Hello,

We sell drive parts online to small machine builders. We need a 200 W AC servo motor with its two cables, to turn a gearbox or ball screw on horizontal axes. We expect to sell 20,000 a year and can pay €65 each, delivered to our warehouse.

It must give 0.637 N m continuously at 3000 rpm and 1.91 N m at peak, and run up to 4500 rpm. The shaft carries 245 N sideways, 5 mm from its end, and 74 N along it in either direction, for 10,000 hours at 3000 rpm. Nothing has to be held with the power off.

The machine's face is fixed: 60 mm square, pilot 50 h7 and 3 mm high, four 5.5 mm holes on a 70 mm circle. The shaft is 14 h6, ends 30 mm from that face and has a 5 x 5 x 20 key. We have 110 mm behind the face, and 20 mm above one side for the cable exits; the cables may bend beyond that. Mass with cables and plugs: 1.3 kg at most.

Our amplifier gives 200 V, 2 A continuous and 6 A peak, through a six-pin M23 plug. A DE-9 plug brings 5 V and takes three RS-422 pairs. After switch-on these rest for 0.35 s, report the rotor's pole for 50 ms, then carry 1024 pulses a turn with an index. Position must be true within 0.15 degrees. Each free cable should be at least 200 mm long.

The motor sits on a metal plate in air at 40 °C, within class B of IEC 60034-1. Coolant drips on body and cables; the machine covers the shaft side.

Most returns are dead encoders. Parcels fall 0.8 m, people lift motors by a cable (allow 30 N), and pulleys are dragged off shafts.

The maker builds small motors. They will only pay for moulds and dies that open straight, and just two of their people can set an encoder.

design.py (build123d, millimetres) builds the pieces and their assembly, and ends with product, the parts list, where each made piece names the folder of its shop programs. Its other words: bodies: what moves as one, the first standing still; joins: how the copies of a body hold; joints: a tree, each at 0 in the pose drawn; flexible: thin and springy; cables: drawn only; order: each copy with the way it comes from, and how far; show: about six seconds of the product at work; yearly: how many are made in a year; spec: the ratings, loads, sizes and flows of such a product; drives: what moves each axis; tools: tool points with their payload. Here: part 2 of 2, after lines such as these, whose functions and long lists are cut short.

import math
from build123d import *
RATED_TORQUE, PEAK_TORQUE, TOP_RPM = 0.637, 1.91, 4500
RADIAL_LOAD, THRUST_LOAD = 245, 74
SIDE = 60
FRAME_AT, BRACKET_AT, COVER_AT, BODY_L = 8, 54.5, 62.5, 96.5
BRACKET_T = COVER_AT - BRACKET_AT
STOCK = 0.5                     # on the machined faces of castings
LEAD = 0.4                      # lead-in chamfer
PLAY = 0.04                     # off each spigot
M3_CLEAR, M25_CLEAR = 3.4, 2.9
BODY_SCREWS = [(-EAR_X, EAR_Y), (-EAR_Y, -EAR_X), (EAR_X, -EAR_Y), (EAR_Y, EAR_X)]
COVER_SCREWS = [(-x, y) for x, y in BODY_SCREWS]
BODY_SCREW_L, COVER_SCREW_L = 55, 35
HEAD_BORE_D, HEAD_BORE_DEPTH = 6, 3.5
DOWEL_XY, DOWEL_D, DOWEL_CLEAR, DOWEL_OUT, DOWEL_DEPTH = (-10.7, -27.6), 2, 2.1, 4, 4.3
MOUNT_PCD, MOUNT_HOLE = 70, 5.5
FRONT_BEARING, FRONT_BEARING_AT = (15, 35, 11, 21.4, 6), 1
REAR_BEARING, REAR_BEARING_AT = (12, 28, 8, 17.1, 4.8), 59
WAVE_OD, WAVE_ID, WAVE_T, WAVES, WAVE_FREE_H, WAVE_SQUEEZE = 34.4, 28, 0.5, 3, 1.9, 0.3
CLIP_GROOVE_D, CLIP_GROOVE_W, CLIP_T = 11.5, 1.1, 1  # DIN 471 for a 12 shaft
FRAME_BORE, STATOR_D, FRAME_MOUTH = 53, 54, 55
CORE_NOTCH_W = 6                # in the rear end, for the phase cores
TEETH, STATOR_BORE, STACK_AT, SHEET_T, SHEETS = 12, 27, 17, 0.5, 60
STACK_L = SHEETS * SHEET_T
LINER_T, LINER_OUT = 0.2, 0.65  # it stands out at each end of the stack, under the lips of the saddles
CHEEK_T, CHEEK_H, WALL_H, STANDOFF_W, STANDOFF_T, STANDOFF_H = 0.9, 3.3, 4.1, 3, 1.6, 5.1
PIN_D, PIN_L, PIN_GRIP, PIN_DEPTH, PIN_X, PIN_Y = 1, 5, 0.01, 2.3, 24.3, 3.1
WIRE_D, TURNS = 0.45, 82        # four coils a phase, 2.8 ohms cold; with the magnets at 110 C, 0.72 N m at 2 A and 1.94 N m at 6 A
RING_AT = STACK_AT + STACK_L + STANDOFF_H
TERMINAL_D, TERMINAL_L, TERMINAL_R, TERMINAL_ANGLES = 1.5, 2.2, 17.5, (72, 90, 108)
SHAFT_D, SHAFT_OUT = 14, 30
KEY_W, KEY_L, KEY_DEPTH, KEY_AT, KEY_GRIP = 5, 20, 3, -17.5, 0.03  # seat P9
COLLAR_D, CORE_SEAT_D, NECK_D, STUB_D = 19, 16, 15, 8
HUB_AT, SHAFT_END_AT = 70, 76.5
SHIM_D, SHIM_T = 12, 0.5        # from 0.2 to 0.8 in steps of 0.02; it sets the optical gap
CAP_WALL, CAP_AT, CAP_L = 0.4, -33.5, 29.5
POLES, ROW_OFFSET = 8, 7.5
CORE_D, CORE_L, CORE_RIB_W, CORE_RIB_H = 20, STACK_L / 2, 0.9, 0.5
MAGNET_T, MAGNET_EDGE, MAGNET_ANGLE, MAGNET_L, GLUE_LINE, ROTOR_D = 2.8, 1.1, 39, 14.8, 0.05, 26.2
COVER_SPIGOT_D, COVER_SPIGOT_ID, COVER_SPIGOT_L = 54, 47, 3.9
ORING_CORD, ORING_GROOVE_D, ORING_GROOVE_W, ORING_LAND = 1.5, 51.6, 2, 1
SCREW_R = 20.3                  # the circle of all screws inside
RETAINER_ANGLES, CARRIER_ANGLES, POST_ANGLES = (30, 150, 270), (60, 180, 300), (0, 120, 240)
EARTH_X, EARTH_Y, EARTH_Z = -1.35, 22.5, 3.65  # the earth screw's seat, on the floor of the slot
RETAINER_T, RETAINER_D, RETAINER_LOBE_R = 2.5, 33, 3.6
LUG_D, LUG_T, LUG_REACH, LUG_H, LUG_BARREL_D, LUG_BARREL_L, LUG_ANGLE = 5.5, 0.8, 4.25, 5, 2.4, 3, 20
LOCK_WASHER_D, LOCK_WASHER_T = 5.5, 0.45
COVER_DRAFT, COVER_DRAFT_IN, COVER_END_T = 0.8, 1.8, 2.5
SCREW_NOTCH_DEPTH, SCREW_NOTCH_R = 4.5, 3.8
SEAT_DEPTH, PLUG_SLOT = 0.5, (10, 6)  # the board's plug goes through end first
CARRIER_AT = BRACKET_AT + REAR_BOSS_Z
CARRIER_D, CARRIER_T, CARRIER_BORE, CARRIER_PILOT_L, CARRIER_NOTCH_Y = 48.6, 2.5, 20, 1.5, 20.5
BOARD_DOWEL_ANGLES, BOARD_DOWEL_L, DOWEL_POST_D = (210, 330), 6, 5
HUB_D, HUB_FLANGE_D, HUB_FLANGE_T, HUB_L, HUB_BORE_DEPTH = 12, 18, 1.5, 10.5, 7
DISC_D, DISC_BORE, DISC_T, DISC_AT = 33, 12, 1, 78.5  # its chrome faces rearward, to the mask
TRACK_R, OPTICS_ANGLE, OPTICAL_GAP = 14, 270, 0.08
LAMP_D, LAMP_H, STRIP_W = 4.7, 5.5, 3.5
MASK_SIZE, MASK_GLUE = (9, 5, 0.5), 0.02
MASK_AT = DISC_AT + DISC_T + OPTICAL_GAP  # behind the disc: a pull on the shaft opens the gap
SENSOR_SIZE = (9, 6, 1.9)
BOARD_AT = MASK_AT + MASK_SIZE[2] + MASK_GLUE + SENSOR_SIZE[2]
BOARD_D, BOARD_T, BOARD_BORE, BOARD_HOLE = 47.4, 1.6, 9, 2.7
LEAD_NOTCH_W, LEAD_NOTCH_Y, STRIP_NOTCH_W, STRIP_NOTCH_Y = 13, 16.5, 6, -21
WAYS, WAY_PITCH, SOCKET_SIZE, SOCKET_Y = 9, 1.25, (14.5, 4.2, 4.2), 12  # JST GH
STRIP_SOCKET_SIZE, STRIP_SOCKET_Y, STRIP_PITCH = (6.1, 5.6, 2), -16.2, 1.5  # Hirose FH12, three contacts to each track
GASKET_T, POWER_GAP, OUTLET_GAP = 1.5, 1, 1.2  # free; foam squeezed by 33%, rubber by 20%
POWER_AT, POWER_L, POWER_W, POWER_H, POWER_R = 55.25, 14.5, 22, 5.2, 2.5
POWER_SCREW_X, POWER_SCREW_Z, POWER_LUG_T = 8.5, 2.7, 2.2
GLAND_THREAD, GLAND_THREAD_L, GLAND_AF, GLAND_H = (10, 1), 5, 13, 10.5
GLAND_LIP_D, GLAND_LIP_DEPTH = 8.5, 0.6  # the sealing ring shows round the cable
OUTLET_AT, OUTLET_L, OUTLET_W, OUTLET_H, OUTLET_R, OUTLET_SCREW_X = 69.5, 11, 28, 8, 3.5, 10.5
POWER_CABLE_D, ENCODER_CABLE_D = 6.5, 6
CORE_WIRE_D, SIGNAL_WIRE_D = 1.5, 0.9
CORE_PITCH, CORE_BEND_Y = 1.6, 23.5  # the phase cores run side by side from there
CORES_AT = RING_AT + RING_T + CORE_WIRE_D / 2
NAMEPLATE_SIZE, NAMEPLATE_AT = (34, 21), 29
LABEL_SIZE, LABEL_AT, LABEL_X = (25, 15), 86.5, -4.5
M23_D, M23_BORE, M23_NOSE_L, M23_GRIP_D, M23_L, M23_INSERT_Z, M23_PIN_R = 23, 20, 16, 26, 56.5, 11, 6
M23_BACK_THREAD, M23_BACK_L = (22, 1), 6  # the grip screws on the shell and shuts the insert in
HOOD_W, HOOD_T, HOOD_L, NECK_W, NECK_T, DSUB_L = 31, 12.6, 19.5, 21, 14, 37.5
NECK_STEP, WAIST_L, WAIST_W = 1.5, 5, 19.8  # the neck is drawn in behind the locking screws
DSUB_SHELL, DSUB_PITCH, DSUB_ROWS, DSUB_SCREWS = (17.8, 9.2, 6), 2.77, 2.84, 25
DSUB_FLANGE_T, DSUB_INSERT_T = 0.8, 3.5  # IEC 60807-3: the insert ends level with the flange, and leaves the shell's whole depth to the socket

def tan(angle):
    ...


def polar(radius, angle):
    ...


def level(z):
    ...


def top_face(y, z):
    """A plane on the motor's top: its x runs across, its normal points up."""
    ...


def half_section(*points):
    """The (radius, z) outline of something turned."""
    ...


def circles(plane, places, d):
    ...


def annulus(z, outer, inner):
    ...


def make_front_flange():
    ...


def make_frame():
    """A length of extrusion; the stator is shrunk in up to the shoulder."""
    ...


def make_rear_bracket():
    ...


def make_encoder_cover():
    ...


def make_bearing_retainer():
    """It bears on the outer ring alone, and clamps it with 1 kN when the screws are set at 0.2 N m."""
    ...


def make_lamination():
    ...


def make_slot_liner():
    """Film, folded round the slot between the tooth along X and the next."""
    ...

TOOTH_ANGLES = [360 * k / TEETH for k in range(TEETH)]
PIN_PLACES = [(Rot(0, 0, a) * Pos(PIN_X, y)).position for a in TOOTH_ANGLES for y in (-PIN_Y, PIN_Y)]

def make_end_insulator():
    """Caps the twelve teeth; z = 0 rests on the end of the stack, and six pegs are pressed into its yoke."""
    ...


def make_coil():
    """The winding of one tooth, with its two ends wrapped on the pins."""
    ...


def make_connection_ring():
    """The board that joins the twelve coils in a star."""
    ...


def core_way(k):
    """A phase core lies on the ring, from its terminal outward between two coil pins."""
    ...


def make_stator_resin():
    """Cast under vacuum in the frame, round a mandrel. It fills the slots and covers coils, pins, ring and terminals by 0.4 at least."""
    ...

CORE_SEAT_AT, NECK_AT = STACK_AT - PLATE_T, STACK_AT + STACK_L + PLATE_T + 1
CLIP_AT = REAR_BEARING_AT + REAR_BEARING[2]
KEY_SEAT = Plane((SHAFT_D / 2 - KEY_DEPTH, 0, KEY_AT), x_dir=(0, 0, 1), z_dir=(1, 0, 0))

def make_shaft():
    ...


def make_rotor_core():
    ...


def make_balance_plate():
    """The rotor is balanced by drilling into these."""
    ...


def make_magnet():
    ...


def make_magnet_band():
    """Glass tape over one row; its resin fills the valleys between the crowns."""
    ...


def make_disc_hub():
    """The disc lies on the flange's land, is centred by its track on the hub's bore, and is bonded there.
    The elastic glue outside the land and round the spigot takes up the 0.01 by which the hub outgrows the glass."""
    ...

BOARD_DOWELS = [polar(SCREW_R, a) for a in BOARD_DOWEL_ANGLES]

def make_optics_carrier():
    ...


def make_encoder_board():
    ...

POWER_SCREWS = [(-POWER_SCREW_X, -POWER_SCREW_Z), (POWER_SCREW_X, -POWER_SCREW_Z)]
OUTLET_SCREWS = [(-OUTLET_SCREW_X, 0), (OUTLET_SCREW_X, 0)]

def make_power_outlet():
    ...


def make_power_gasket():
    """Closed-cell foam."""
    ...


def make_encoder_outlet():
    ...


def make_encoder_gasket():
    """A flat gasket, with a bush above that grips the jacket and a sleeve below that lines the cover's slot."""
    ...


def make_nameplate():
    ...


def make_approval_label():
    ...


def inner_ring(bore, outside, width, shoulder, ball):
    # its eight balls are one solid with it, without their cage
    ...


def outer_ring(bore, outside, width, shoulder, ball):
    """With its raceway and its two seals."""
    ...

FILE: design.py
def socket_screw(d, length):
    """ISO 4762."""
    head, key = {2.5: (4.5, 2), 3: (5.5, 2.5)}[d]
    with BuildPart() as screw:
        revolve(half_section((0, -length), (0.38 * d, -length), (d / 2, 0.12 * d - length), (d / 2, 0), (head / 2, 0), (head / 2, 0.9 * d), (0.45 * head, d), (0, d)), Axis.Z)
        with BuildSketch(level(d)):
            RegularPolygon(key / 2, 6, major_radius=False)
        extrude(amount=-0.55 * d, mode=Mode.SUBTRACT)
    return screw.part


def pan_screw(d, length):
    """ISO 7045."""
    head, height = {2.5: (5, 2.1), 3: (5.6, 2.4)}[d]
    with BuildPart() as screw:
        Cylinder(head / 2, height, align=(Align.CENTER, Align.CENTER, Align.MIN))
        fillet(screw.edges().sort_by(Axis.Z)[-1], height / 2)
        revolve(half_section((0, -length), (0.38 * d, -length), (d / 2, 0.12 * d - length), (d / 2, 0), (0, 0)), Axis.Z)
        with BuildSketch(level(height)):
            Rectangle(d, d / 4)
            Rectangle(d / 4, d)
        extrude(amount=-height / 2, mode=Mode.SUBTRACT)
    return screw.part


def button_screw(d, length):
    """ISO 7380."""
    head, height, key = {3: (5.7, 1.65, 2)}[d]
    with BuildPart() as screw:
        with BuildSketch(Plane.XZ):
            with BuildLine():
                Polyline((0.4 * d, height), (0, height), (0, -length), (0.38 * d, -length), (d / 2, 0.12 * d - length), (d / 2, 0), (head / 2, 0), (head / 2, 0.25))
                RadiusArc((0.4 * d, height), (head / 2, 0.25), head / 2)
            make_face()
        revolve(axis=Axis.Z)
        with BuildSketch(level(height)):
            RegularPolygon(key / 2, 6, major_radius=False)
        extrude(amount=-0.35 * d, mode=Mode.SUBTRACT)
    return screw.part


def pin(d, length):
    with BuildPart() as part:
        Cylinder(d / 2, length, align=(Align.CENTER, Align.CENTER, Align.MIN))
        chamfer(part.edges().filter_by(GeomType.CIRCLE), d / 10)
    return part.part


def make_coil_pin():
    """Its foot has a straight knurl that bites into the end insulator."""
    with BuildPart() as part:
        add(pin(PIN_D, PIN_L))
        with BuildSketch(level(0.6)):
            with PolarLocations(PIN_D / 2 - 0.04, 8):
                RegularPolygon(0.08, 4)
        extrude(amount=PIN_DEPTH - 1)
    return part.part


def block(size):
    with BuildPart() as part:
        Box(*size, align=(Align.CENTER, Align.CENTER, Align.MIN))
    return part.part


def make_wave_washer():
    """113 N/mm: once both bearings have taken up their play it presses the shaft rearward with about 70 N."""
    # drawn only a little higher than its gap
    rise, steps = (FRONT_BEARING_AT + WAVE_SQUEEZE - WAVE_T) / 2, 12 * WAVES
    rims = [Edge.make_spline([(*polar(d / 2, 360 * k / steps), rise * (1 - math.cos(2 * math.pi * WAVES * k / steps))) for k in range(steps)], periodic=True) for d in (WAVE_OD, WAVE_ID)]
    with BuildPart() as washer:
        add(Solid.extrude(Face.make_surface_from_curves(*rims), (0, 0, WAVE_T)))
    return washer.part


def make_circlip():
    with BuildPart() as clip:
        with BuildSketch():
            with Locations((0, -0.4)):
                Circle(CLIP_GROOVE_D / 2 + 1.4)
            with GridLocations(3.8, 0, 2, 1), Locations((0, 7.2)):
                Circle(1.6)
            with GridLocations(3.8, 0, 2, 1), Locations((0, 7.3)):
                Circle(0.75, mode=Mode.SUBTRACT)
            Circle(CLIP_GROOVE_D / 2, mode=Mode.SUBTRACT)
            Rectangle(1, 10, align=(Align.CENTER, Align.MIN), mode=Mode.SUBTRACT)
        extrude(amount=CLIP_T)
    return clip.part


def make_key():
    with BuildPart() as key:
        with BuildSketch():
            SlotOverall(KEY_L, KEY_W)
        extrude(amount=KEY_W)
        chamfer(key.edges().filter_by(Plane.XY), 0.25)
    return key.part


def make_shaft_cap():
    """Stretched over shaft and key for shipping."""
    with BuildPart() as cap:
        for grow, start, mode in ((CAP_WALL, 0, Mode.ADD), (-0.04, CAP_WALL, Mode.SUBTRACT)):
            with BuildSketch(level(start)):
                Circle(SHAFT_D / 2 + grow)
                RectangleRounded(SHAFT_D / 2 - KEY_DEPTH + KEY_W + grow, KEY_W + 2 * grow, 0.2 + grow, align=(Align.MIN, Align.CENTER))
            extrude(amount=CAP_L - start, mode=mode)
    return cap.part


def make_o_ring():
    with BuildPart() as ring:
        Torus((ORING_GROOVE_D + COVER_SPIGOT_D) / 4, ORING_CORD / 2)
    return ring.part


def make_earth_lug():
    """Its barrel is bent up beside the screw's head, and the slot's wall keeps it from turning."""
    bend, neck = LUG_REACH + LUG_BARREL_D / 2, LUG_BARREL_D - 0.8
    with BuildPart() as lug:
        with BuildSketch():
            Circle(LUG_D / 2)
            Rectangle(bend - LUG_T, neck, align=(Align.MIN, Align.CENTER))
            Circle(M3_CLEAR / 2 - 0.1, mode=Mode.SUBTRACT)
        extrude(amount=LUG_T)
        with Locations((bend - LUG_T, 0)):
            Box(LUG_T, neck, LUG_H - 1, align=(Align.MAX, Align.CENTER, Align.MIN))
        extrude(circles(level(LUG_H), [(LUG_REACH, 0)], LUG_BARREL_D), amount=-LUG_BARREL_L)
    return lug.part


def sealant(bore, slot=0):
    """Anaerobic sealant lies on the whole face of the frame; z = 0 is that face."""
    # only its bead in the bore's chamfer is drawn
    r = bore / 2
    with BuildPart() as bead:
        revolve(half_section((r - PLAY / 2, 0), (r + LEAD, 0), (r, LEAD), (r - PLAY / 2, LEAD)), Axis.Z)
        if slot:
            with Locations((0, -r)):
                Box(slot, 4, 2, mode=Mode.SUBTRACT)
    return bead.part


def washer(outer, inner, thickness):
    with BuildPart() as part:
        extrude(annulus(0, outer, inner), amount=thickness)
    return part.part


def make_code_disc():
    with BuildPart() as disc:
        extrude(annulus(0, DISC_D, DISC_BORE), amount=DISC_T)
    return disc.part


def make_lamp():
    """An infrared LED in a can with a lens, on the end of its flexible strip."""
    with BuildPart() as lamp:
        Cylinder(LAMP_D / 2, LAMP_H, align=(Align.CENTER, Align.CENTER, Align.MIN))
        fillet(lamp.edges().sort_by(Axis.Z)[-1], 1.6)
        Box(LAMP_D / 2 + 1.5, STRIP_W - 0.2, 0.8, align=(Align.MIN, Align.CENTER, Align.MIN))
    return lamp.part


def make_board_socket():
    """Side entry, keyed by the rib of its plug."""
    w, depth, h = SOCKET_SIZE
    with BuildPart() as socket:
        Box(w, depth, h, align=(Align.CENTER, Align.CENTER, Align.MIN))
        with Locations((0, 1, h / 2)):
            Box(w - 2, depth, h - 1.4, mode=Mode.SUBTRACT)
        with Locations((0, 1, h)):
            Box(3, depth, 2, mode=Mode.SUBTRACT)
    return socket.part


def make_board_plug():
    w, depth, h = SOCKET_SIZE
    with BuildPart() as plug:
        with Locations((0, 1 - depth / 2, h / 2)):
            Box(w - 2 + PLAY, depth + 1, h - 1.4, align=(Align.CENTER, Align.MIN, Align.CENTER))
        with Locations((0, 1 - depth / 2, h - 0.7)):
            Box(2.9, depth + 1, 0.9, align=(Align.CENTER, Align.MIN, Align.MIN))
    return plug.part


def make_strip_socket():
    """Its flap locks the strip, which comes in from -Y."""
    w, depth, h = STRIP_SOCKET_SIZE
    with BuildPart() as socket:
        Box(w, depth, h, align=(Align.CENTER, Align.CENTER, Align.MIN))
        with Locations((0, -depth / 2, h / 2)):
            Box(STRIP_W + 0.1, depth, 0.5, mode=Mode.SUBTRACT)
    return socket.part


def make_gland():
    """M10 x 1, its thread pointing to -z."""
    with BuildPart() as gland:
        with BuildSketch(level(0.7)):
            RegularPolygon(GLAND_AF / 2, 6, major_radius=False)
        extrude(amount=5.3)
        revolve(half_section((GLAND_AF / 2, 0.7), (GLAND_AF, 0.7), (GLAND_AF, 6), (GLAND_AF / 2, 6), (GLAND_AF / 2 + 0.9, 5.3), (GLAND_AF / 2 + 0.9, 1.2)), Axis.Z, mode=Mode.SUBTRACT)
        Cylinder(GLAND_AF / 2 - 0.2, GLAND_H, align=(Align.CENTER, Align.CENTER, Align.MIN))
        fillet(gland.edges().sort_by(Axis.Z)[-1], 1.6)
        extrude(circles(level(GLAND_H), [(0, 0)], GLAND_LIP_D), amount=-GLAND_LIP_DEPTH, mode=Mode.SUBTRACT)
        Cylinder(GLAND_THREAD[0] / 2, GLAND_THREAD_L, align=(Align.CENTER, Align.CENTER, Align.MAX))
        Hole(POWER_CABLE_D / 2)
    return gland.part


def make_power_plug_shell():
    r, bore, back, end = M23_D / 2, M23_BORE / 2, M23_BACK_THREAD[0] / 2, M23_NOSE_L + M23_BACK_L
    # the outside thread as rings
    thread = [point for k in range(2, 11) for point in ((r, k), (r - 0.12, k + 0.4), (r, k + 0.8))]
    with BuildPart() as shell:
        revolve(half_section((bore, 0), (r - 0.6, 0), (r - 0.3, 0.3), (r - 0.3, 1.2), *thread, (r - 0.5, 12), (r - 0.5, 13), (r + 0.3, 13.4),
                             (r + 0.3, M23_NOSE_L), (back, M23_NOSE_L), (back, end), (bore, end)), Axis.Z)
        extrude(annulus(M23_INSERT_Z, M23_BORE, M23_BORE - 2), amount=-1)
    return shell.part


def make_power_plug_grip():
    r, hexagon_end = M23_GRIP_D / 2, 32
    with BuildPart() as grip:
        revolve(half_section((0, M23_NOSE_L), (r - 0.9, M23_NOSE_L), (r, M23_NOSE_L + 1), (r, hexagon_end), (r - 1.5, hexagon_end), (r - 1.5, hexagon_end + 0.7),
                             (r, hexagon_end + 0.7), (r, 37.5), (r - 0.3, 38), (r - 0.6, 48.5), (r - 1.3, 49), (r - 2, M23_L), (0, M23_L)), Axis.Z)
        fillet(grip.edges().sort_by(Axis.Z)[-1], 4.5)
        with BuildSketch(level(M23_NOSE_L)):
            Circle(r + 2)
            RegularPolygon(r - 1, 6, major_radius=False, mode=Mode.SUBTRACT)
        extrude(amount=hexagon_end - M23_NOSE_L, mode=Mode.SUBTRACT)
        extrude(annulus(M23_NOSE_L, M23_BACK_THREAD[0], M23_BORE), amount=M23_BACK_L + 1, mode=Mode.SUBTRACT)
        with Locations((0, 0, M23_L)):
            Hole(POWER_CABLE_D / 2, 6)
    return grip.part


def make_power_plug_contacts():
    with BuildPart() as contacts:
        extrude(circles(level(M23_INSERT_Z), [(0, 0)], M23_BORE), amount=M23_NOSE_L - M23_INSERT_Z)
        with BuildSketch(level(M23_INSERT_Z)):
            with PolarLocations(M23_PIN_R, 6):
                Circle(1)
        extrude(amount=2 - M23_INSERT_Z)
        fillet(contacts.edges().group_by(Axis.Z)[0], 0.8)
    return contacts.part


def d_shape(z, inset):
    with BuildSketch(level(z)) as shape:
        Trapezoid(DSUB_SHELL[0] + 0.8 - 2 * inset, DSUB_SHELL[1] - 2 * inset, 80, rotation=180)
        fillet(shape.vertices(), 2.6 - inset)
    return shape.sketch


def make_encoder_plug_hood():
    """With a lip over the shell's flange on each side."""
    # its two die-cast halves as one solid
    with BuildPart() as hood:
        with BuildSketch():
            RectangleRounded(HOOD_W, HOOD_T, 0.8)
        extrude(amount=HOOD_L)
        with BuildSketch(level(HOOD_L)):
            RectangleRounded(NECK_W, NECK_T, 0.6)
        extrude(amount=DSUB_L - HOOD_L)
        with BuildSketch(Plane.XZ):
            Polygon((WAIST_W / 2, HOOD_L), (NECK_W, HOOD_L), (NECK_W, HOOD_L + WAIST_L + NECK_STEP), (NECK_W / 2, HOOD_L + WAIST_L + NECK_STEP), (WAIST_W / 2, HOOD_L + WAIST_L), align=None)
            mirror(about=Plane.YZ)
        extrude(amount=NECK_T, both=True, mode=Mode.SUBTRACT)
        with GridLocations(0, HOOD_T - 1.6, 1, 2):
            Box(NECK_W - 2, 1.6, 2.5, align=(Align.CENTER, Align.CENTER, Align.MAX))
        with Locations((0, 0, DSUB_L)):
            Hole(ENCODER_CABLE_D / 2, 6)
        # the insert's body lies in the hood
        extrude(d_shape(-DSUB_FLANGE_T, 0.45), amount=DSUB_INSERT_T, mode=Mode.SUBTRACT)
        # the two screws of the cable clamp
        clamp = top_face(NECK_T / 2, HOOD_L + 3.5)
        extrude(circles(clamp, [(-6.5, 0), (6.5, 0)], 5), amount=-1.5, mode=Mode.SUBTRACT)
        extrude(circles(clamp.offset(-1.5), [(-6.5, 0), (6.5, 0)], 4.2), amount=1.3)
    return hood.part


def make_encoder_plug_shell():
    """The D shell on its flange, with the tips of the two locking screws."""
    with BuildPart() as shell:
        with BuildSketch():
            RectangleRounded(HOOD_W - 0.4, HOOD_T - 3.4, 1)
        extrude(amount=-DSUB_FLANGE_T)
        extrude(d_shape(0, 0), amount=-DSUB_SHELL[2] - DSUB_FLANGE_T)
        extrude(d_shape(0, 0.45), amount=-DSUB_SHELL[2] - DSUB_FLANGE_T, mode=Mode.SUBTRACT)
        extrude(circles(level(0), [(-DSUB_SCREWS / 2, 0), (DSUB_SCREWS / 2, 0)], 2.8), amount=-3.8)
    return shell.part


def make_encoder_plug_contacts():
    with BuildPart() as contacts:
        extrude(d_shape(-DSUB_FLANGE_T, 0.45), amount=DSUB_INSERT_T)
        with BuildSketch():
            with Locations((0, DSUB_ROWS / 2)), GridLocations(DSUB_PITCH, 0, 5, 1):
                Circle(0.5)
            with Locations((0, -DSUB_ROWS / 2)), GridLocations(DSUB_PITCH, 0, 4, 1):
                Circle(0.5)
        extrude(amount=-DSUB_SHELL[2])
    return contacts.part


def make_locking_screw_head():
    with BuildPart() as head:
        Cylinder(1.9, 2.4, align=(Align.CENTER, Align.CENTER, Align.MIN))
        fillet(head.edges().sort_by(Axis.Z)[-1], 0.6)
        with Locations((0, 0, 2.4)):
            Box(4, 0.7, 1.6, mode=Mode.SUBTRACT)
    return head.part


# ---------------------------------------------------------------- places

AXIS_H = SIDE / 2
MOTOR = Location(Plane.YZ) * Pos(0, AXIS_H, 0)
FLIP = Rot(180, 0, 0)


def at(station, x=0, y=0, turn=0):
    return MOTOR * Pos(x, y, station) * Rot(0, 0, turn)


def on_top(station, height=0, x=0):
    return MOTOR * Location(top_face(SIDE / 2 + height, station)) * Pos(x, 0, 0)


def lying(x, y, z, heading, roll):
    return Pos(x, y, z) * Rot(0, 0, heading) * Rot(roll, 0, 0) * Location(Plane.YZ)


POLE_ANGLES = [360 * k / POLES for k in range(POLES)]
POWER_PLUG = lying(-8.5, -56, M23_GRIP_D / 2, -10.2, 0)
DSUB_ROLL = -38
DSUB = lying(9, -89.2, polar(HOOD_T / 2, DSUB_ROLL)[0] - polar(HOOD_W / 2, DSUB_ROLL)[1] - 0.33, -5.5, DSUB_ROLL)
EARTH_LUG = on_top(BRACKET_AT + EARTH_Z, EARTH_Y - SIDE / 2, EARTH_X) * Rot(0, 0, LUG_ANGLE)
SOCKET = at(BOARD_AT + BOARD_T, 0, SOCKET_Y, 180)
LAMP = at(CARRIER_AT + CARRIER_T, *polar(TRACK_R, OPTICS_ANGLE), OPTICS_ANGLE)
GLAND = on_top(POWER_AT, POWER_GAP + POWER_H)
OUTLET_SEAT = on_top(OUTLET_AT, -SEAT_DEPTH)

if __name__ == "__main__":
    lamination, insulator, coil, coil_pin = make_lamination(), make_end_insulator(), make_coil(), make_coil_pin()
    liner, core, board_dowel = make_slot_liner(), make_rotor_core(), pin(DOWEL_D, BOARD_DOWEL_L)
    magnet, band, plate, terminal = make_magnet(), make_magnet_band(), make_balance_plate(), pin(TERMINAL_D, TERMINAL_L)
    body_screw, cover_screw, retainer_screw = socket_screw(3, BODY_SCREW_L), button_screw(3, COVER_SCREW_L), socket_screw(2.5, 6)
    carrier_screw, power_screw, board_screw, outlet_screw = socket_screw(2.5, 8), socket_screw(2.5, 6), pan_screw(2.5, 6), pan_screw(2.5, 12)
    locking_screw_head = make_locking_screw_head()
    rows = [(STACK_AT + k * CORE_L + (CORE_L - MAGNET_L) / 2, k * ROW_OFFSET) for k in range(2)]
    assembly = Compound(children=[
        at(0) * make_front_flange(),  # Front flange-1
        at(FRAME_AT) * make_frame(),  # Frame-1
        at(BRACKET_AT) * make_rear_bracket(),  # Rear bracket-1
        at(COVER_AT) * make_encoder_cover(),  # Encoder cover-1
        *[at(COVER_AT - HEAD_BORE_DEPTH, x, y) * body_screw for x, y in BODY_SCREWS],  # Body screw
        *[at(BODY_L - SCREW_NOTCH_DEPTH, x, y) * cover_screw for x, y in COVER_SCREWS],  # Cover screw
        at(FRAME_AT - DOWEL_OUT, *DOWEL_XY) * pin(DOWEL_D, 2 * DOWEL_OUT),  # Front dowel-1
        at(BRACKET_AT - DOWEL_OUT, *DOWEL_XY) * pin(DOWEL_D, BRACKET_T + 2 * DOWEL_OUT),  # Rear dowel-1
        at(COVER_AT + ORING_LAND + ORING_GROOVE_W / 2) * make_o_ring(),  # Cover O-ring-1
        at(FRAME_AT) * sealant(FRAME_BORE),  # Front sealant-1
        at(BRACKET_AT) * FLIP * sealant(FRAME_MOUTH, CORE_NOTCH_W),  # Rear sealant-1
        *[at(STACK_AT + k * SHEET_T) * lamination for k in range(SHEETS)],  # Lamination
        *[at(STACK_AT - LINER_OUT, turn=a) * liner for a in TOOTH_ANGLES],  # Slot liner
        at(STACK_AT + STACK_L) * insulator,  # End insulator-1
        at(STACK_AT) * FLIP * insulator,  # End insulator-2
        *[at(STACK_AT + STACK_L / 2, turn=a) * coil for a in TOOTH_ANGLES],  # Coil
        *[at(STACK_AT + STACK_L + WALL_H - PIN_DEPTH, place.X, place.Y) * coil_pin for place in PIN_PLACES],  # Coil pin
        at(RING_AT) * make_connection_ring(),  # Connection ring-1
        *[at(RING_AT, *polar(TERMINAL_R, a)) * terminal for a in TERMINAL_ANGLES],  # Phase terminal
        at(0) * make_stator_resin(),  # Stator resin-1
        EARTH_LUG * make_earth_lug(),  # Earth lug-1
        EARTH_LUG * Pos(0, 0, LUG_T) * washer(LOCK_WASHER_D, 3.2, LOCK_WASHER_T),  # Earth lock washer-1
        EARTH_LUG * Pos(0, 0, LUG_T + LOCK_WASHER_T) * socket_screw(3, 6),  # Earth screw-1
        at(0) * make_shaft(),  # Shaft-1
        at(0) * Location(KEY_SEAT) * make_key(),  # Key-1
        at(CAP_AT) * make_shaft_cap(),  # Shaft cap-1
        at(STACK_AT) * core,  # Rotor core-1
        at(STACK_AT + STACK_L, turn=ROW_OFFSET) * FLIP * core,  # Rotor core-2
        *[at(station) * plate for station in (CORE_SEAT_AT, STACK_AT + STACK_L)],  # Balance plate
        *[at(station, turn=a + offset) * magnet for station, offset in rows for a in POLE_ANGLES],  # Magnet
        *[at(station, turn=offset) * band for station, offset in rows],  # Magnet band
        at(FRONT_BEARING_AT) * inner_ring(*FRONT_BEARING),  # Front bearing inner ring-1
        at(FRONT_BEARING_AT) * outer_ring(*FRONT_BEARING),  # Front bearing outer ring-1
        at(0) * make_wave_washer(),  # Wave washer-1
        at(REAR_BEARING_AT) * inner_ring(*REAR_BEARING),  # Rear bearing inner ring-1
        at(REAR_BEARING_AT) * outer_ring(*REAR_BEARING),  # Rear bearing outer ring-1
        at(REAR_BEARING_AT - RETAINER_T) * make_bearing_retainer(),  # Bearing retainer-1
        *[at(COVER_AT, *polar(SCREW_R, a)) * retainer_screw for a in RETAINER_ANGLES],  # Retainer screw
        at(CLIP_AT) * make_circlip(),  # Circlip-1
        at(CARRIER_AT) * make_optics_carrier(),  # Optics carrier-1
        *[at(CARRIER_AT + CARRIER_T, *polar(SCREW_R, a)) * carrier_screw for a in CARRIER_ANGLES],  # Carrier screw
        *[at(BOARD_AT - DOWEL_OUT, x, y) * board_dowel for x, y in BOARD_DOWELS],  # Board dowel
        LAMP * make_lamp(),  # Encoder LED-1
        at(HUB_AT - SHIM_T) * washer(SHIM_D, STUB_D + 0.1, SHIM_T),  # Gap shim-1
        at(HUB_AT) * make_disc_hub(),  # Disc hub-1
        at(DISC_AT) * make_code_disc(),  # Code disc-1
        at(HUB_AT + HUB_L) * socket_screw(3, 10),  # Hub screw-1
        at(MASK_AT, *polar(TRACK_R, OPTICS_ANGLE)) * block(MASK_SIZE),  # Mask-1
        at(BOARD_AT - SENSOR_SIZE[2], *polar(TRACK_R, OPTICS_ANGLE)) * block(SENSOR_SIZE),  # Photodiode array-1
        at(BOARD_AT) * make_encoder_board(),  # Encoder board-1
        *[at(BOARD_AT + BOARD_T, *polar(SCREW_R, a)) * board_screw for a in POST_ANGLES],  # Board screw
        SOCKET * make_board_socket(),  # Board socket-1
        SOCKET * make_board_plug(),  # Board plug-1
        at(BOARD_AT + BOARD_T, 0, STRIP_SOCKET_Y) * make_strip_socket(),  # Strip socket-1
        on_top(POWER_AT) * make_power_gasket(),  # Power gasket-1
        on_top(POWER_AT, POWER_GAP) * make_power_outlet(),  # Power outlet-1
        *[on_top(POWER_AT, POWER_GAP + POWER_LUG_T) * Pos(x, y) * power_screw for x, y in POWER_SCREWS],  # Power outlet screw
        GLAND * make_gland(),  # Cable gland-1
        OUTLET_SEAT * make_encoder_gasket(),  # Encoder gasket-1
        OUTLET_SEAT * Pos(0, 0, OUTLET_GAP) * make_encoder_outlet(),  # Encoder outlet-1
        *[OUTLET_SEAT * Pos(x, y, OUTLET_GAP + OUTLET_H) * outlet_screw for x, y in OUTLET_SCREWS],  # Encoder outlet screw
        on_top(NAMEPLATE_AT) * make_nameplate(),  # Nameplate-1
        on_top(LABEL_AT, -(LABEL_AT - COVER_AT + STOCK) * tan(COVER_DRAFT), LABEL_X) * Rot(COVER_DRAFT, 0, 0) * make_approval_label(),  # Approval label-1
        POWER_PLUG * make_power_plug_shell(),  # Power plug shell-1
        POWER_PLUG * make_power_plug_grip(),  # Power plug grip-1
        POWER_PLUG * make_power_plug_contacts(),  # Power plug contacts-1
        DSUB * make_encoder_plug_hood(),  # Encoder plug hood-1
        DSUB * make_encoder_plug_shell(),  # Encoder plug shell-1
        DSUB * make_encoder_plug_contacts(),  # Encoder plug contacts-1
        *[DSUB * Pos(x * (DSUB_SCREWS + 1) / 2, 0, HOOD_L) * locking_screw_head for x in (-1, 1)],  # Encoder plug screw
    ])


# ---------------------------------------------------------------- product

def copies(name, count, first=1):
    return [f"{name}-{k}" for k in range(first, first + count)]


def lead(d, finish, *points):
    """A cable through (place, direction) pairs."""
    return {"d": d, "finish": finish, "through": [["stator", list(place), list(Vector(way).normalized())] for place, way in points]}


def inside(place, way):
    """A place (x, y, station) and a direction in the motor."""
    return (MOTOR * Pos(*place)).position, (way[2], way[0], way[1])


def loop(start, places, plug, depth):
    """A free cable from its outlet, through places, into the back of its plug."""
    mouth, end = (plug * Pos(0, 0, depth)).position, (plug * Pos(0, 0, depth - 6)).position
    run = [Vector(p) for p in (start + Vector(0, 0, 6), *places, mouth)]
    ways = [(b - a).normalized() + (c - b).normalized() for a, b, c in zip(run, run[1:], run[2:])]
    return [(start, (0, 0, 1)), (run[0], (0, 0, 1)), *zip(run[1:], ways), (mouth, end - mouth), (end, end - mouth)]


POWER_LOOP = [(63, 0, 95), (87, -3, 110), (118, -13, 105), (135, -29, 79), (129, -45, 45), (98, -58, 20), (70, -64, 14)]
ENCODER_LOOP = [(76, -2, 84), (89, -14, 100), (107, -34, 104), (123, -52, 95), (134, -67, 73), (121, -82, 44), (89, -90, 21)]
JACKET_END = SIDE / 2 + POWER_GAP + POWER_H + GLAND_H - 6
DOWN, UP, REARWARD, FORWARD = (0, -1, 0), (0, 1, 0), (0, 0, 1), (0, 0, -1)


def phase_core(k, finish):
    """From the jacket down through the frame's notch, and in the resin to a terminal of the connection ring."""
    way = core_way(k)
    return lead(CORE_WIRE_D, finish, inside((CORE_PITCH * (1 - k), JACKET_END, CORES_AT), DOWN), *[inside(tuple(way @ t), tuple(way % t)) for t in (0, 0.5, 0.75, 1)])


def earth_core():
    """From the jacket down into the barrel of the lug."""
    barrel = (EARTH_LUG * Pos(LUG_REACH, 0, LUG_H)).position
    return lead(CORE_WIRE_D, "#9bc53d plastic", inside((0.6, JACKET_END, POWER_AT + 1), DOWN), inside((0.9, SIDE / 2 + 3, POWER_AT + 0.8), (0.15, -1, 0)), (barrel, (0, 0, -1)))


def encoder_core(k, finish):
    """From the jacket through the cover's wall, rearward past carrier and board, and in a loop over the socket into the plug.
    The loop lets the cover come off far enough for a finger to reach the plug."""
    column, row = k // 3 - 1, k % 3 - 1
    x, height, station, bend = WAY_PITCH * (k - WAYS // 2), 23, BOARD_AT + BOARD_T + SOCKET_SIZE[2] / 2, 3
    plug = SOCKET_Y - SOCKET_SIZE[1] + 0.1
    return lead(SIGNAL_WIRE_D, finish, inside((column, SIDE / 2 - SEAT_DEPTH + GASKET_T, OUTLET_AT + row), DOWN), inside((column, height + 3.2 + row, OUTLET_AT + row), DOWN),
                inside((column, height + row, OUTLET_AT + 3.2 + row), REARWARD), inside((x, height, station + bend - 1), REARWARD),
                inside((x, height - bend - 1, station + 2 * bend), DOWN), inside((x, plug, station + 2 * bend), DOWN),
                inside((x, plug - bend, station + bend), FORWARD), inside((x, plug, station), UP))


def lamp_conductor(side):
    """One track of the flexible strip, from the LED round the disc's rim and through the board's notch into its socket."""
    x, y, bend = side * STRIP_PITCH / 2, STRIP_NOTCH_Y - 1.5, 2
    floor, mouth = CARRIER_AT + CARRIER_T + 0.5, BOARD_AT + BOARD_T + STRIP_SOCKET_SIZE[2] / 2
    return lead(0.5, "#c8741a plastic", inside((x, -TRACK_R - LAMP_D / 2 - 1.5, floor), DOWN), inside((x, y + bend, floor), DOWN), inside((x, y, floor + bend), REARWARD),
                inside((x, y, mouth - bend), REARWARD), inside((x, y + bend, mouth), UP), inside((x, STRIP_SOCKET_Y, mouth), UP))

# The amplifier is a unit of its own and is left out; both rails come from it, and it holds the mains fuse and the overload trip.
# Motor rail: three phases of 200 V, 2 A rated and 6 A peak. M23 plug, power cable 4 x 0.5 mm2, red U, white V and
#   blue W to the terminals of the connection ring, through four coils each to the star point; every live joint lies in the resin.
#   Green-yellow goes to the earth lug; flange, frame and cover are earthed through their unpainted faces and their screws.
#   At rated torque and speed on the mounting plate (1 K/W, air at 40 C) the frame reaches 81 C, the encoder board 84 C
#   and the winding 93 C. The winding stays within class B at the full 2 A.
# Encoder rail: 5 V, 0.15 A. DE-9 plug, encoder cable 9 x 0.14 mm2 (5 V, 0 V, the pairs A, B and Z, shield) to the
#   board's socket. The board feeds the LED with 27 mA through the flexible strip.
#   The disc has the pole tracks U, V and W too. At switch-on the three pairs rest for 0.35 s, carry U, V and W for 50 ms, and then
#   A, B and Z: the amplifier knows the pole before the shaft moves.
# There is no brake, fan or temperature sensor. The stop button opens the amplifier's contactor.
cables = [
    lead(POWER_CABLE_D, "black rubber", *loop(inside((0, JACKET_END, POWER_AT), DOWN)[0], POWER_LOOP, POWER_PLUG, M23_L)),
    lead(ENCODER_CABLE_D, "black rubber", *loop((OUTLET_SEAT * Pos(0, 0, GASKET_T)).position, ENCODER_LOOP, DSUB, DSUB_L)),
    *[phase_core(k, f"{colour} plastic") for k, colour in enumerate(("red", "white", "blue"))],
    earth_core(),
    *[encoder_core(k, f"{colour} plastic") for k, colour in enumerate(("red", "black", "blue", "#7fb2e5", "yellow", "white", "green", "orange", "grey"))],
    *[lamp_conductor(side) for side in (-1, 1)],
]

ROTOR = ["Shaft-1", "Key-1", "Shaft cap-1", *copies("Rotor core", 2), *copies("Balance plate", 2), *copies("Magnet", 2 * POLES), *copies("Magnet band", 2),
         "Front bearing inner ring-1", "Rear bearing inner ring-1", "Circlip-1", "Gap shim-1", "Disc hub-1", "Code disc-1", "Hub screw-1"]

joins = [
    # the stack is laser-welded along its six notches, and the frame is shrunk over it
    *[[f"Lamination-{k}", f"Lamination-{k + 1}", "weld"] for k in range(1, SHEETS)],
    *[[sheet, "Frame-1", "press"] for sheet in copies("Lamination", SHEETS)],
    ["End insulator-1", f"Lamination-{SHEETS}", "press"],
    ["End insulator-2", "Lamination-1", "press"],
    *[[coil, insulator, "tie"] for coil in copies("Coil", TEETH) for insulator in copies("End insulator", 2)],
    *[[name, "End insulator-1", "press"] for name in copies("Coil pin", 2 * TEETH)],
    *[["Stator resin-1", name, "glue"] for name in ("Frame-1", *copies("Slot liner", TEETH))],
    *[[name, "Frame-1", "glue"] for name in ("Front sealant-1", "Rear sealant-1")],
    *[[f"Coil pin-{k + 1}", f"Coil-{k // 2 + 1}", "solder"] for k in range(2 * TEETH)],
    *[[name, "Connection ring-1", "solder"] for name in copies("Coil pin", 2 * TEETH) + copies("Phase terminal", 3)],
    *[[name, "Shaft-1", "press"] for name in (*copies("Rotor core", 2), *copies("Balance plate", 2), "Front bearing inner ring-1", "Rear bearing inner ring-1", "Key-1", "Shaft cap-1")],
    *[[f"Magnet-{k + 1}", f"Rotor core-{k // POLES + 1}", "glue"] for k in range(2 * POLES)],
    *[[f"Magnet band-{k // POLES + 1}", f"Magnet-{k + 1}", "glue"] for k in range(2 * POLES)],
    ["Circlip-1", "Shaft-1", "snap"],
    # the dowels are m6 in reamed holes, and shut in at both ends; drawn size on size
    ["Front dowel-1", "Front flange-1", "press"],
    ["Rear dowel-1", "Rear bracket-1", "press"],
    *[[name, "Optics carrier-1", "press"] for name in copies("Board dowel", 2)],
    ["Code disc-1", "Disc hub-1", "glue"],
    ["Encoder LED-1", "Optics carrier-1", "glue"],
    ["Mask-1", "Photodiode array-1", "glue"],  # clear UV epoxy; set under a microscope, within 0.02 to the board's dowel holes
    ["Photodiode array-1", "Encoder board-1", "solder"],
    ["Board socket-1", "Encoder board-1", "solder"],
    ["Strip socket-1", "Encoder board-1", "solder"],
    ["Board plug-1", "Board socket-1", "press"],  # held by its own latch
    ["Nameplate-1", "Frame-1", "glue"],
    ["Approval label-1", "Encoder cover-1", "glue"],
]

BEHIND, AHEAD, ABOVE, BELOW = [1, 0, 0], [-1, 0, 0], [0, 0, 1], [0, 0, -1]


def put(names, way=None, travel=0):
    names = [names] if isinstance(names, str) else names
    return {"put": names, "from": way, "travel": travel} if way else {"put": names}


def outward(angle):
    return [0, *polar(1, angle)]


# The phase cores are soldered to their terminals and laid in the frame's notch before the resin is cast, so the power lead hangs on
# the stator alone and the rear end goes on past it. The earth lug is screwed down from above once the body is shut; then gasket,
# outlet and gland slide down the lead. The encoder lead goes through the cover before it is plugged in.
# The shim is picked before the disc goes on, from three gauge readings: from the posts to the shaft's shoulder, over hub and disc,
# and from the board's seats to the mask. The board is set within the play of its dowels until A and B stand 90 degrees apart.
order = [
    {"group": "wound stator", "steps": [
        put("Lamination-1"),
        *[put(sheet, BEHIND, 5) for sheet in copies("Lamination", SHEETS - 1, 2)],
        put("End insulator-2", AHEAD, 20),
        put(copies("Slot liner", TEETH), BEHIND, 35),
        put("End insulator-1", BEHIND, 20),
        put(copies("Coil pin", 2 * TEETH), BEHIND, 10),
        {"put": copies("Coil", TEETH), "in_place": "wound"},
        put("Connection ring-1", BEHIND, 10),
        put(copies("Phase terminal", 3), BEHIND, 10)]},
    {"group": "rotor", "steps": [
        put("Shaft-1"),
        put("Balance plate-1", BEHIND, 65),
        put("Rotor core-1", BEHIND, 65),
        put("Rotor core-2", BEHIND, 50),
        *[put(f"Magnet-{k + 1}", outward(POLE_ANGLES[k % POLES] + k // POLES * ROW_OFFSET), 10) for k in range(2 * POLES)],
        put("Balance plate-2", BEHIND, 35),
        *[{"put": [band], "in_place": "wound"} for band in copies("Magnet band", 2)]]},
    {"group": "rear end", "steps": [
        put("Rear bracket-1"),
        put("Rear dowel-1", BEHIND, 20),
        put(["Rear bearing outer ring-1", "Rear bearing inner ring-1"], AHEAD, 20),
        put("Bearing retainer-1", AHEAD, 15),
        put(copies("Retainer screw", 3), BEHIND, 15),
        put("@rotor", AHEAD, 30),
        put("Circlip-1", BEHIND, 15)]},
    {"group": "front end", "steps": [put("Front flange-1"), put("Front dowel-1", BEHIND, 10), put("Wave washer-1", BEHIND, 15)]},
    {"group": "disc", "steps": [put("Disc hub-1"), put("Code disc-1", BEHIND, 5)]},
    {"group": "optics", "steps": [put("Optics carrier-1"), put(copies("Board dowel", 2), BEHIND, 10), put("Encoder LED-1", BEHIND, 15)]},
    {"group": "board", "steps": [put("Encoder board-1"), put("Photodiode array-1", AHEAD, 5), put(["Board socket-1", "Strip socket-1"], BEHIND, 5), put("Mask-1", AHEAD, 5)]},
    put("Frame-1"),
    put("@wound stator", BEHIND, 50),
    {"put": ["Stator resin-1"], "in_place": "poured"},
    {"put": ["Front sealant-1", "Rear sealant-1"], "in_place": "poured"},
    put("@rear end", BEHIND, 95),
    put(["Front bearing outer ring-1", "Front bearing inner ring-1"], AHEAD, 50),
    put("@front end", AHEAD, 50),
    put(copies("Body screw", 4), BEHIND, 65),
    put("Earth lug-1", ABOVE, 15),
    put("Earth lock washer-1", ABOVE, 15),
    put("Earth screw-1", ABOVE, 15),
    put("@optics", BEHIND, 15),
    put(copies("Carrier screw", 3), BEHIND, 20),
    put("Gap shim-1", BEHIND, 15),
    put("@disc", BEHIND, 15),
    put("Hub screw-1", BEHIND, 15),
    put("@board", BEHIND, 10),
    put(copies("Board screw", 3), BEHIND, 10),
    put("Board plug-1", BELOW, 8),
    put("Cover O-ring-1", BEHIND, 30),
    put("Encoder cover-1", BEHIND, 35),
    put(copies("Cover screw", 4), BEHIND, 42),
    put("Encoder gasket-1", ABOVE, 10),
    put("Encoder outlet-1", ABOVE, 10),
    put(copies("Encoder outlet screw", 2), ABOVE, 15),
    put("Power gasket-1", ABOVE, 15),
    put("Power outlet-1", ABOVE, 15),
    put(copies("Power outlet screw", 2), ABOVE, 15),
    put("Cable gland-1", ABOVE, 10),
    put(["Nameplate-1", "Approval label-1"], ABOVE, 20),
    put("Key-1", outward(0), 10),
    put("Shaft cap-1", AHEAD, 35),
    put(["Power plug shell-1", "Power plug grip-1", "Power plug contacts-1"], ABOVE, 80),
    put(["Encoder plug hood-1", "Encoder plug shell-1", "Encoder plug contacts-1", *copies("Encoder plug screw", 2)], [0, -1, 0], 40),
]

BLACK, BLACK_PLASTIC = "#1c1c1c paint", "#262626 plastic"
M23_BACK = {"d": M23_BACK_THREAD[0], "pitch": M23_BACK_THREAD[1], "from": [0, 0, M23_NOSE_L], "to": [0, 0, M23_NOSE_L + M23_BACK_L]}
M23, DE9 = "M23 x 1 power connector, 6 pins, 630 V 20 A", "D-sub DE-9 plug with metal hood"
B6202, B6001 = "ball bearing 6202-2RSL C3, 15 x 35 x 11, low-friction seals", "ball bearing 6001-2RSL C3, 12 x 28 x 8, low-friction seals"
product = {
    "name": "200 W AC servo motor",
    "yearly": 20000,
    "pieces": {
        "Front flange": {"folder": "front_flange", "material": "aluminium A380", "finish": "aluminium", "inside": BLACK},
        "Frame": {"folder": "frame", "material": "aluminium 6063-T6", "finish": BLACK},
        "Rear bracket": {"folder": "rear_bracket", "material": "aluminium A380", "finish": BLACK},
        "Encoder cover": {"folder": "encoder_cover", "material": "aluminium A380", "finish": BLACK},
        "Lamination": {"folder": "lamination", "material": "electrical steel M400-50A", "finish": "steel"},
        "End insulator": {"folder": "end_insulator", "material": "PBT-GF30 V0", "finish": "#e8e2cf plastic"},
        "Connection ring": {"folder": "connection_ring", "material": "FR4", "finish": "green plastic"},
        "Shaft": {"folder": "shaft", "material": "steel C45", "finish": "polished steel"},
        "Rotor core": {"folder": "rotor_core", "material": "sintered steel", "finish": "steel"},
        "Balance plate": {"folder": "balance_plate", "material": "brass C360", "finish": "brass"},
        "Bearing retainer": {"folder": "bearing_retainer", "material": "steel C45", "finish": "zinc steel"},
        "Disc hub": {"folder": "disc_hub", "material": "aluminium 6061-T6", "finish": "aluminium"},
        "Optics carrier": {"folder": "optics_carrier", "material": "aluminium A380", "finish": "aluminium"},
        "Encoder board": {"folder": "encoder_board", "material": "FR4", "finish": "green plastic"},
        "Power outlet": {"folder": "power_outlet", "material": "PBT-GF30 V0", "finish": BLACK_PLASTIC},
        "Encoder outlet": {"folder": "encoder_outlet", "material": "PBT-GF30 V0", "finish": BLACK_PLASTIC},
        "Power gasket": {"folder": "power_gasket", "material": "foam", "finish": "black rubber"},
        "Encoder gasket": {"folder": "encoder_gasket", "material": "rubber NBR", "finish": "black rubber"},
        "Nameplate": {"folder": "nameplate", "material": "PET", "finish": "white plastic"},
        "Approval label": {"folder": "approval_label", "material": "PET", "finish": "#a9a9ab plastic"},
        "Body screw": {"bought": f"ISO4762 M3x{BODY_SCREW_L}", "finish": "blackened steel"},
        "Cover screw": {"bought": f"ISO7380 M3x{COVER_SCREW_L}", "finish": "blackened steel"},
        "Retainer screw": {"bought": "ISO4762 M2.5x6"},
        "Hub screw": {"bought": "ISO4762 M3x10"},
        "Earth screw": {"bought": "ISO4762 M3x6", "finish": "zinc steel"},
        "Earth lock washer": {"bought": f"serrated safety washer for M3, 3.2 x {LOCK_WASHER_D} x {LOCK_WASHER_T}", "material": "spring steel", "finish": "zinc steel"},
        "Gap shim": {"bought": f"precision shim ring {STUB_D} x {SHIM_D} x {SHIM_T}", "material": "spring steel", "finish": "steel"},
        "Carrier screw": {"bought": "ISO4762 M2.5x8"},
        "Board screw": {"bought": "ISO7045 M2.5x6"},
        "Power outlet screw": {"bought": "ISO4762 M2.5x6", "finish": "blackened steel"},
        "Encoder outlet screw": {"bought": "ISO7045 M2.5x12", "finish": "blackened steel"},
        "Front dowel": {"bought": "ISO2338 2x8"},
        "Rear dowel": {"bought": "ISO2338 2x16"},
        "Board dowel": {"bought": f"ISO2338 {DOWEL_D}x{BOARD_DOWEL_L}"},
        "Front sealant": {"bought": "anaerobic flange sealant, 150 C", "finish": "#c0281e plastic", "grams": 0.1},
        "Rear sealant": {"bought": "anaerobic flange sealant, 150 C", "finish": "#c0281e plastic", "grams": 0.1},
        "Cover O-ring": {"bought": "ORING 51x1.5", "material": "rubber NBR"},
        "Front bearing inner ring": {"bought": B6202, "finish": "steel", "grams": 20},
        "Front bearing outer ring": {"bought": B6202, "finish": "steel", "grams": 25},
        "Rear bearing inner ring": {"bought": B6001, "finish": "steel", "grams": 9},
        "Rear bearing outer ring": {"bought": B6001, "finish": "steel", "grams": 13},
        "Wave washer": {"bought": f"wave spring washer {WAVE_ID} x {WAVE_OD} x {WAVE_T} for a 6202, {WAVE_FREE_H} high when free", "material": "spring steel", "finish": "blackened steel", "flexible": True},
        "Circlip": {"bought": "circlip DIN 471 12 x 1", "material": "spring steel", "finish": "blackened steel", "flexible": True},
        "Key": {"bought": "parallel key DIN 6885 A 5 x 5 x 20", "material": "steel C45", "finish": "steel"},
        "Shaft cap": {"bought": "soft vinyl shipping cap for a 14 mm shaft", "material": "PVC", "finish": "clear", "grams": 1},
        "Magnet": {"bought": "NdFeB arc magnet N42SH, nickel-plated", "finish": "nickel", "grams": 1.9},
        "Magnet band": {"bought": "epoxy glass banding tape", "finish": "clear", "grams": 2},
        "Coil": {"bought": f"enamelled copper winding wire {WIRE_D} mm, class F, {TURNS} turns", "material": "copper", "finish": "copper", "grams": 9.5},
        "Stator resin": {"bought": "filled epoxy potting resin, class F, 0.8 W/m K", "finish": "#2b2b2b plastic", "grams": 30},
        # sold by the roll, like the wire; the winding line cuts and folds it as it goes into the slot
        "Slot liner": {"bought": f"polyester slot insulation film {LINER_T} mm, class B", "material": "PET", "finish": "white plastic"},
        "Coil pin": {"bought": "knurled terminal pin 1 x 5, tinned brass", "material": "brass C260", "finish": "tin"},
        "Phase terminal": {"bought": "tinned brass solder terminal 1.5 x 2.2, 10 A", "material": "brass C260", "finish": "tin"},
        "Earth lug": {"bought": "ring terminal M3 for 0.5 mm2, bent 90 degrees", "material": "copper", "finish": "tin"},
        "Code disc": {"bought": "chrome-on-glass code disc 33 x 12 x 1, 1024 lines, index and pole tracks U, V, W for 8 poles", "material": "glass", "finish": "chrome", "grams": 1.9},
        "Mask": {"bought": "chrome-on-glass reticle 9 x 5 x 0.5, diced to its pattern within 0.01", "material": "glass", "finish": "clear", "grams": 0.1},
        "Photodiode array": {"bought": "ten-channel encoder photodiode array, 5 V, each field 0.3 wider than its window", "finish": "#3a4150 plastic", "grams": 0.2},
        "Encoder LED": {"bought": "infrared LED 850 nm, 100 mA at most, with collimating lens, on a flexible strip", "finish": "gold", "grams": 0.3},
        "Board socket": {"bought": "JST GH socket SM09B-GHS-TB, 9 ways, 1 A", "finish": "#d9893a plastic", "grams": 0.3},
        "Board plug": {"bought": "JST GH plug GHR-09V-S, 9 ways, 1 A", "finish": "white plastic", "grams": 0.2},
        "Strip socket": {"bought": "flexible strip socket Hirose FH12-6S-0.5SH, 6 ways, 0.5 A", "finish": "#e8e2cf plastic", "grams": 0.1},
        "Cable gland": {"bought": "low cable gland M10 x 1 for 4 to 6.5 mm, with its sealing ring", "material": "PA6", "finish": BLACK_PLASTIC, "grams": 2,
                        "threads": [{"male": True, "d": GLAND_THREAD[0], "pitch": GLAND_THREAD[1], "from": [0, 0, 0], "to": [0, 0, -GLAND_THREAD_L]}]},
        "Power plug shell": {"bought": M23, "material": "brass C360", "finish": "nickel", "grams": 12, "threads": [{"male": True, **M23_BACK}]},
        "Power plug grip": {"bought": M23, "finish": "#333333 plastic", "grams": 55, "threads": [{"male": False, **M23_BACK}]},
        "Power plug contacts": {"bought": M23, "finish": "gold", "grams": 8},
        "Encoder plug hood": {"bought": DE9, "material": "zinc", "finish": "nickel", "grams": 28},
        "Encoder plug shell": {"bought": DE9, "finish": "nickel", "grams": 2},
        "Encoder plug contacts": {"bought": DE9, "finish": "gold", "grams": 2},
        "Encoder plug screw": {"bought": DE9, "finish": "nickel", "grams": 0.2},
    },
    "bodies": {"stator": [], "rotor": ROTOR},
    "joins": joins,
    "joints": [{"name": "shaft", "type": "hinge", "on": "stator", "moves": "rotor", "at": [0, 0, AXIS_H], "axis": [1, 0, 0]}],
    "drives": [{"joint": "shaft", "by": ["Coil-1", "Magnet-1"], "rated": RATED_TORQUE, "peak": PEAK_TORQUE, "speed": 6 * TOP_RPM, "brake": False}],
    "tools": [{"on": "Shaft-1", "at": [5 - SHAFT_OUT, 0, AXIS_H], "payload_kg": RADIAL_LOAD / 9.8}],
    "cables": cables,
    "order": order,
    "show": [{"move": {"shaft": 90}, "seconds": 0.8}, {"move": {"shaft": 180}, "seconds": 0.8}, {"move": {"shaft": -180}, "seconds": 1.4}, {"move": {"shaft": 1080}, "seconds": 3, "steady": True}],
    "spec": {"grams": 1100, "volts": 200, "watts": 200, "mates": [["Front flange-1", f"PCD {MOUNT_PCD}"]],
             "loads": [{"on": "Shaft-1", "newtons": RADIAL_LOAD, "way": [0, 0, -1], "at": [5 - SHAFT_OUT, 0, AXIS_H]},
                       {"on": "Shaft-1", "newtons": THRUST_LOAD, "way": [1, 0, 0], "at": [-SHAFT_OUT, 0, AXIS_H]},
                       {"joint": "shaft", "newton_metres": PEAK_TORQUE}]},
}
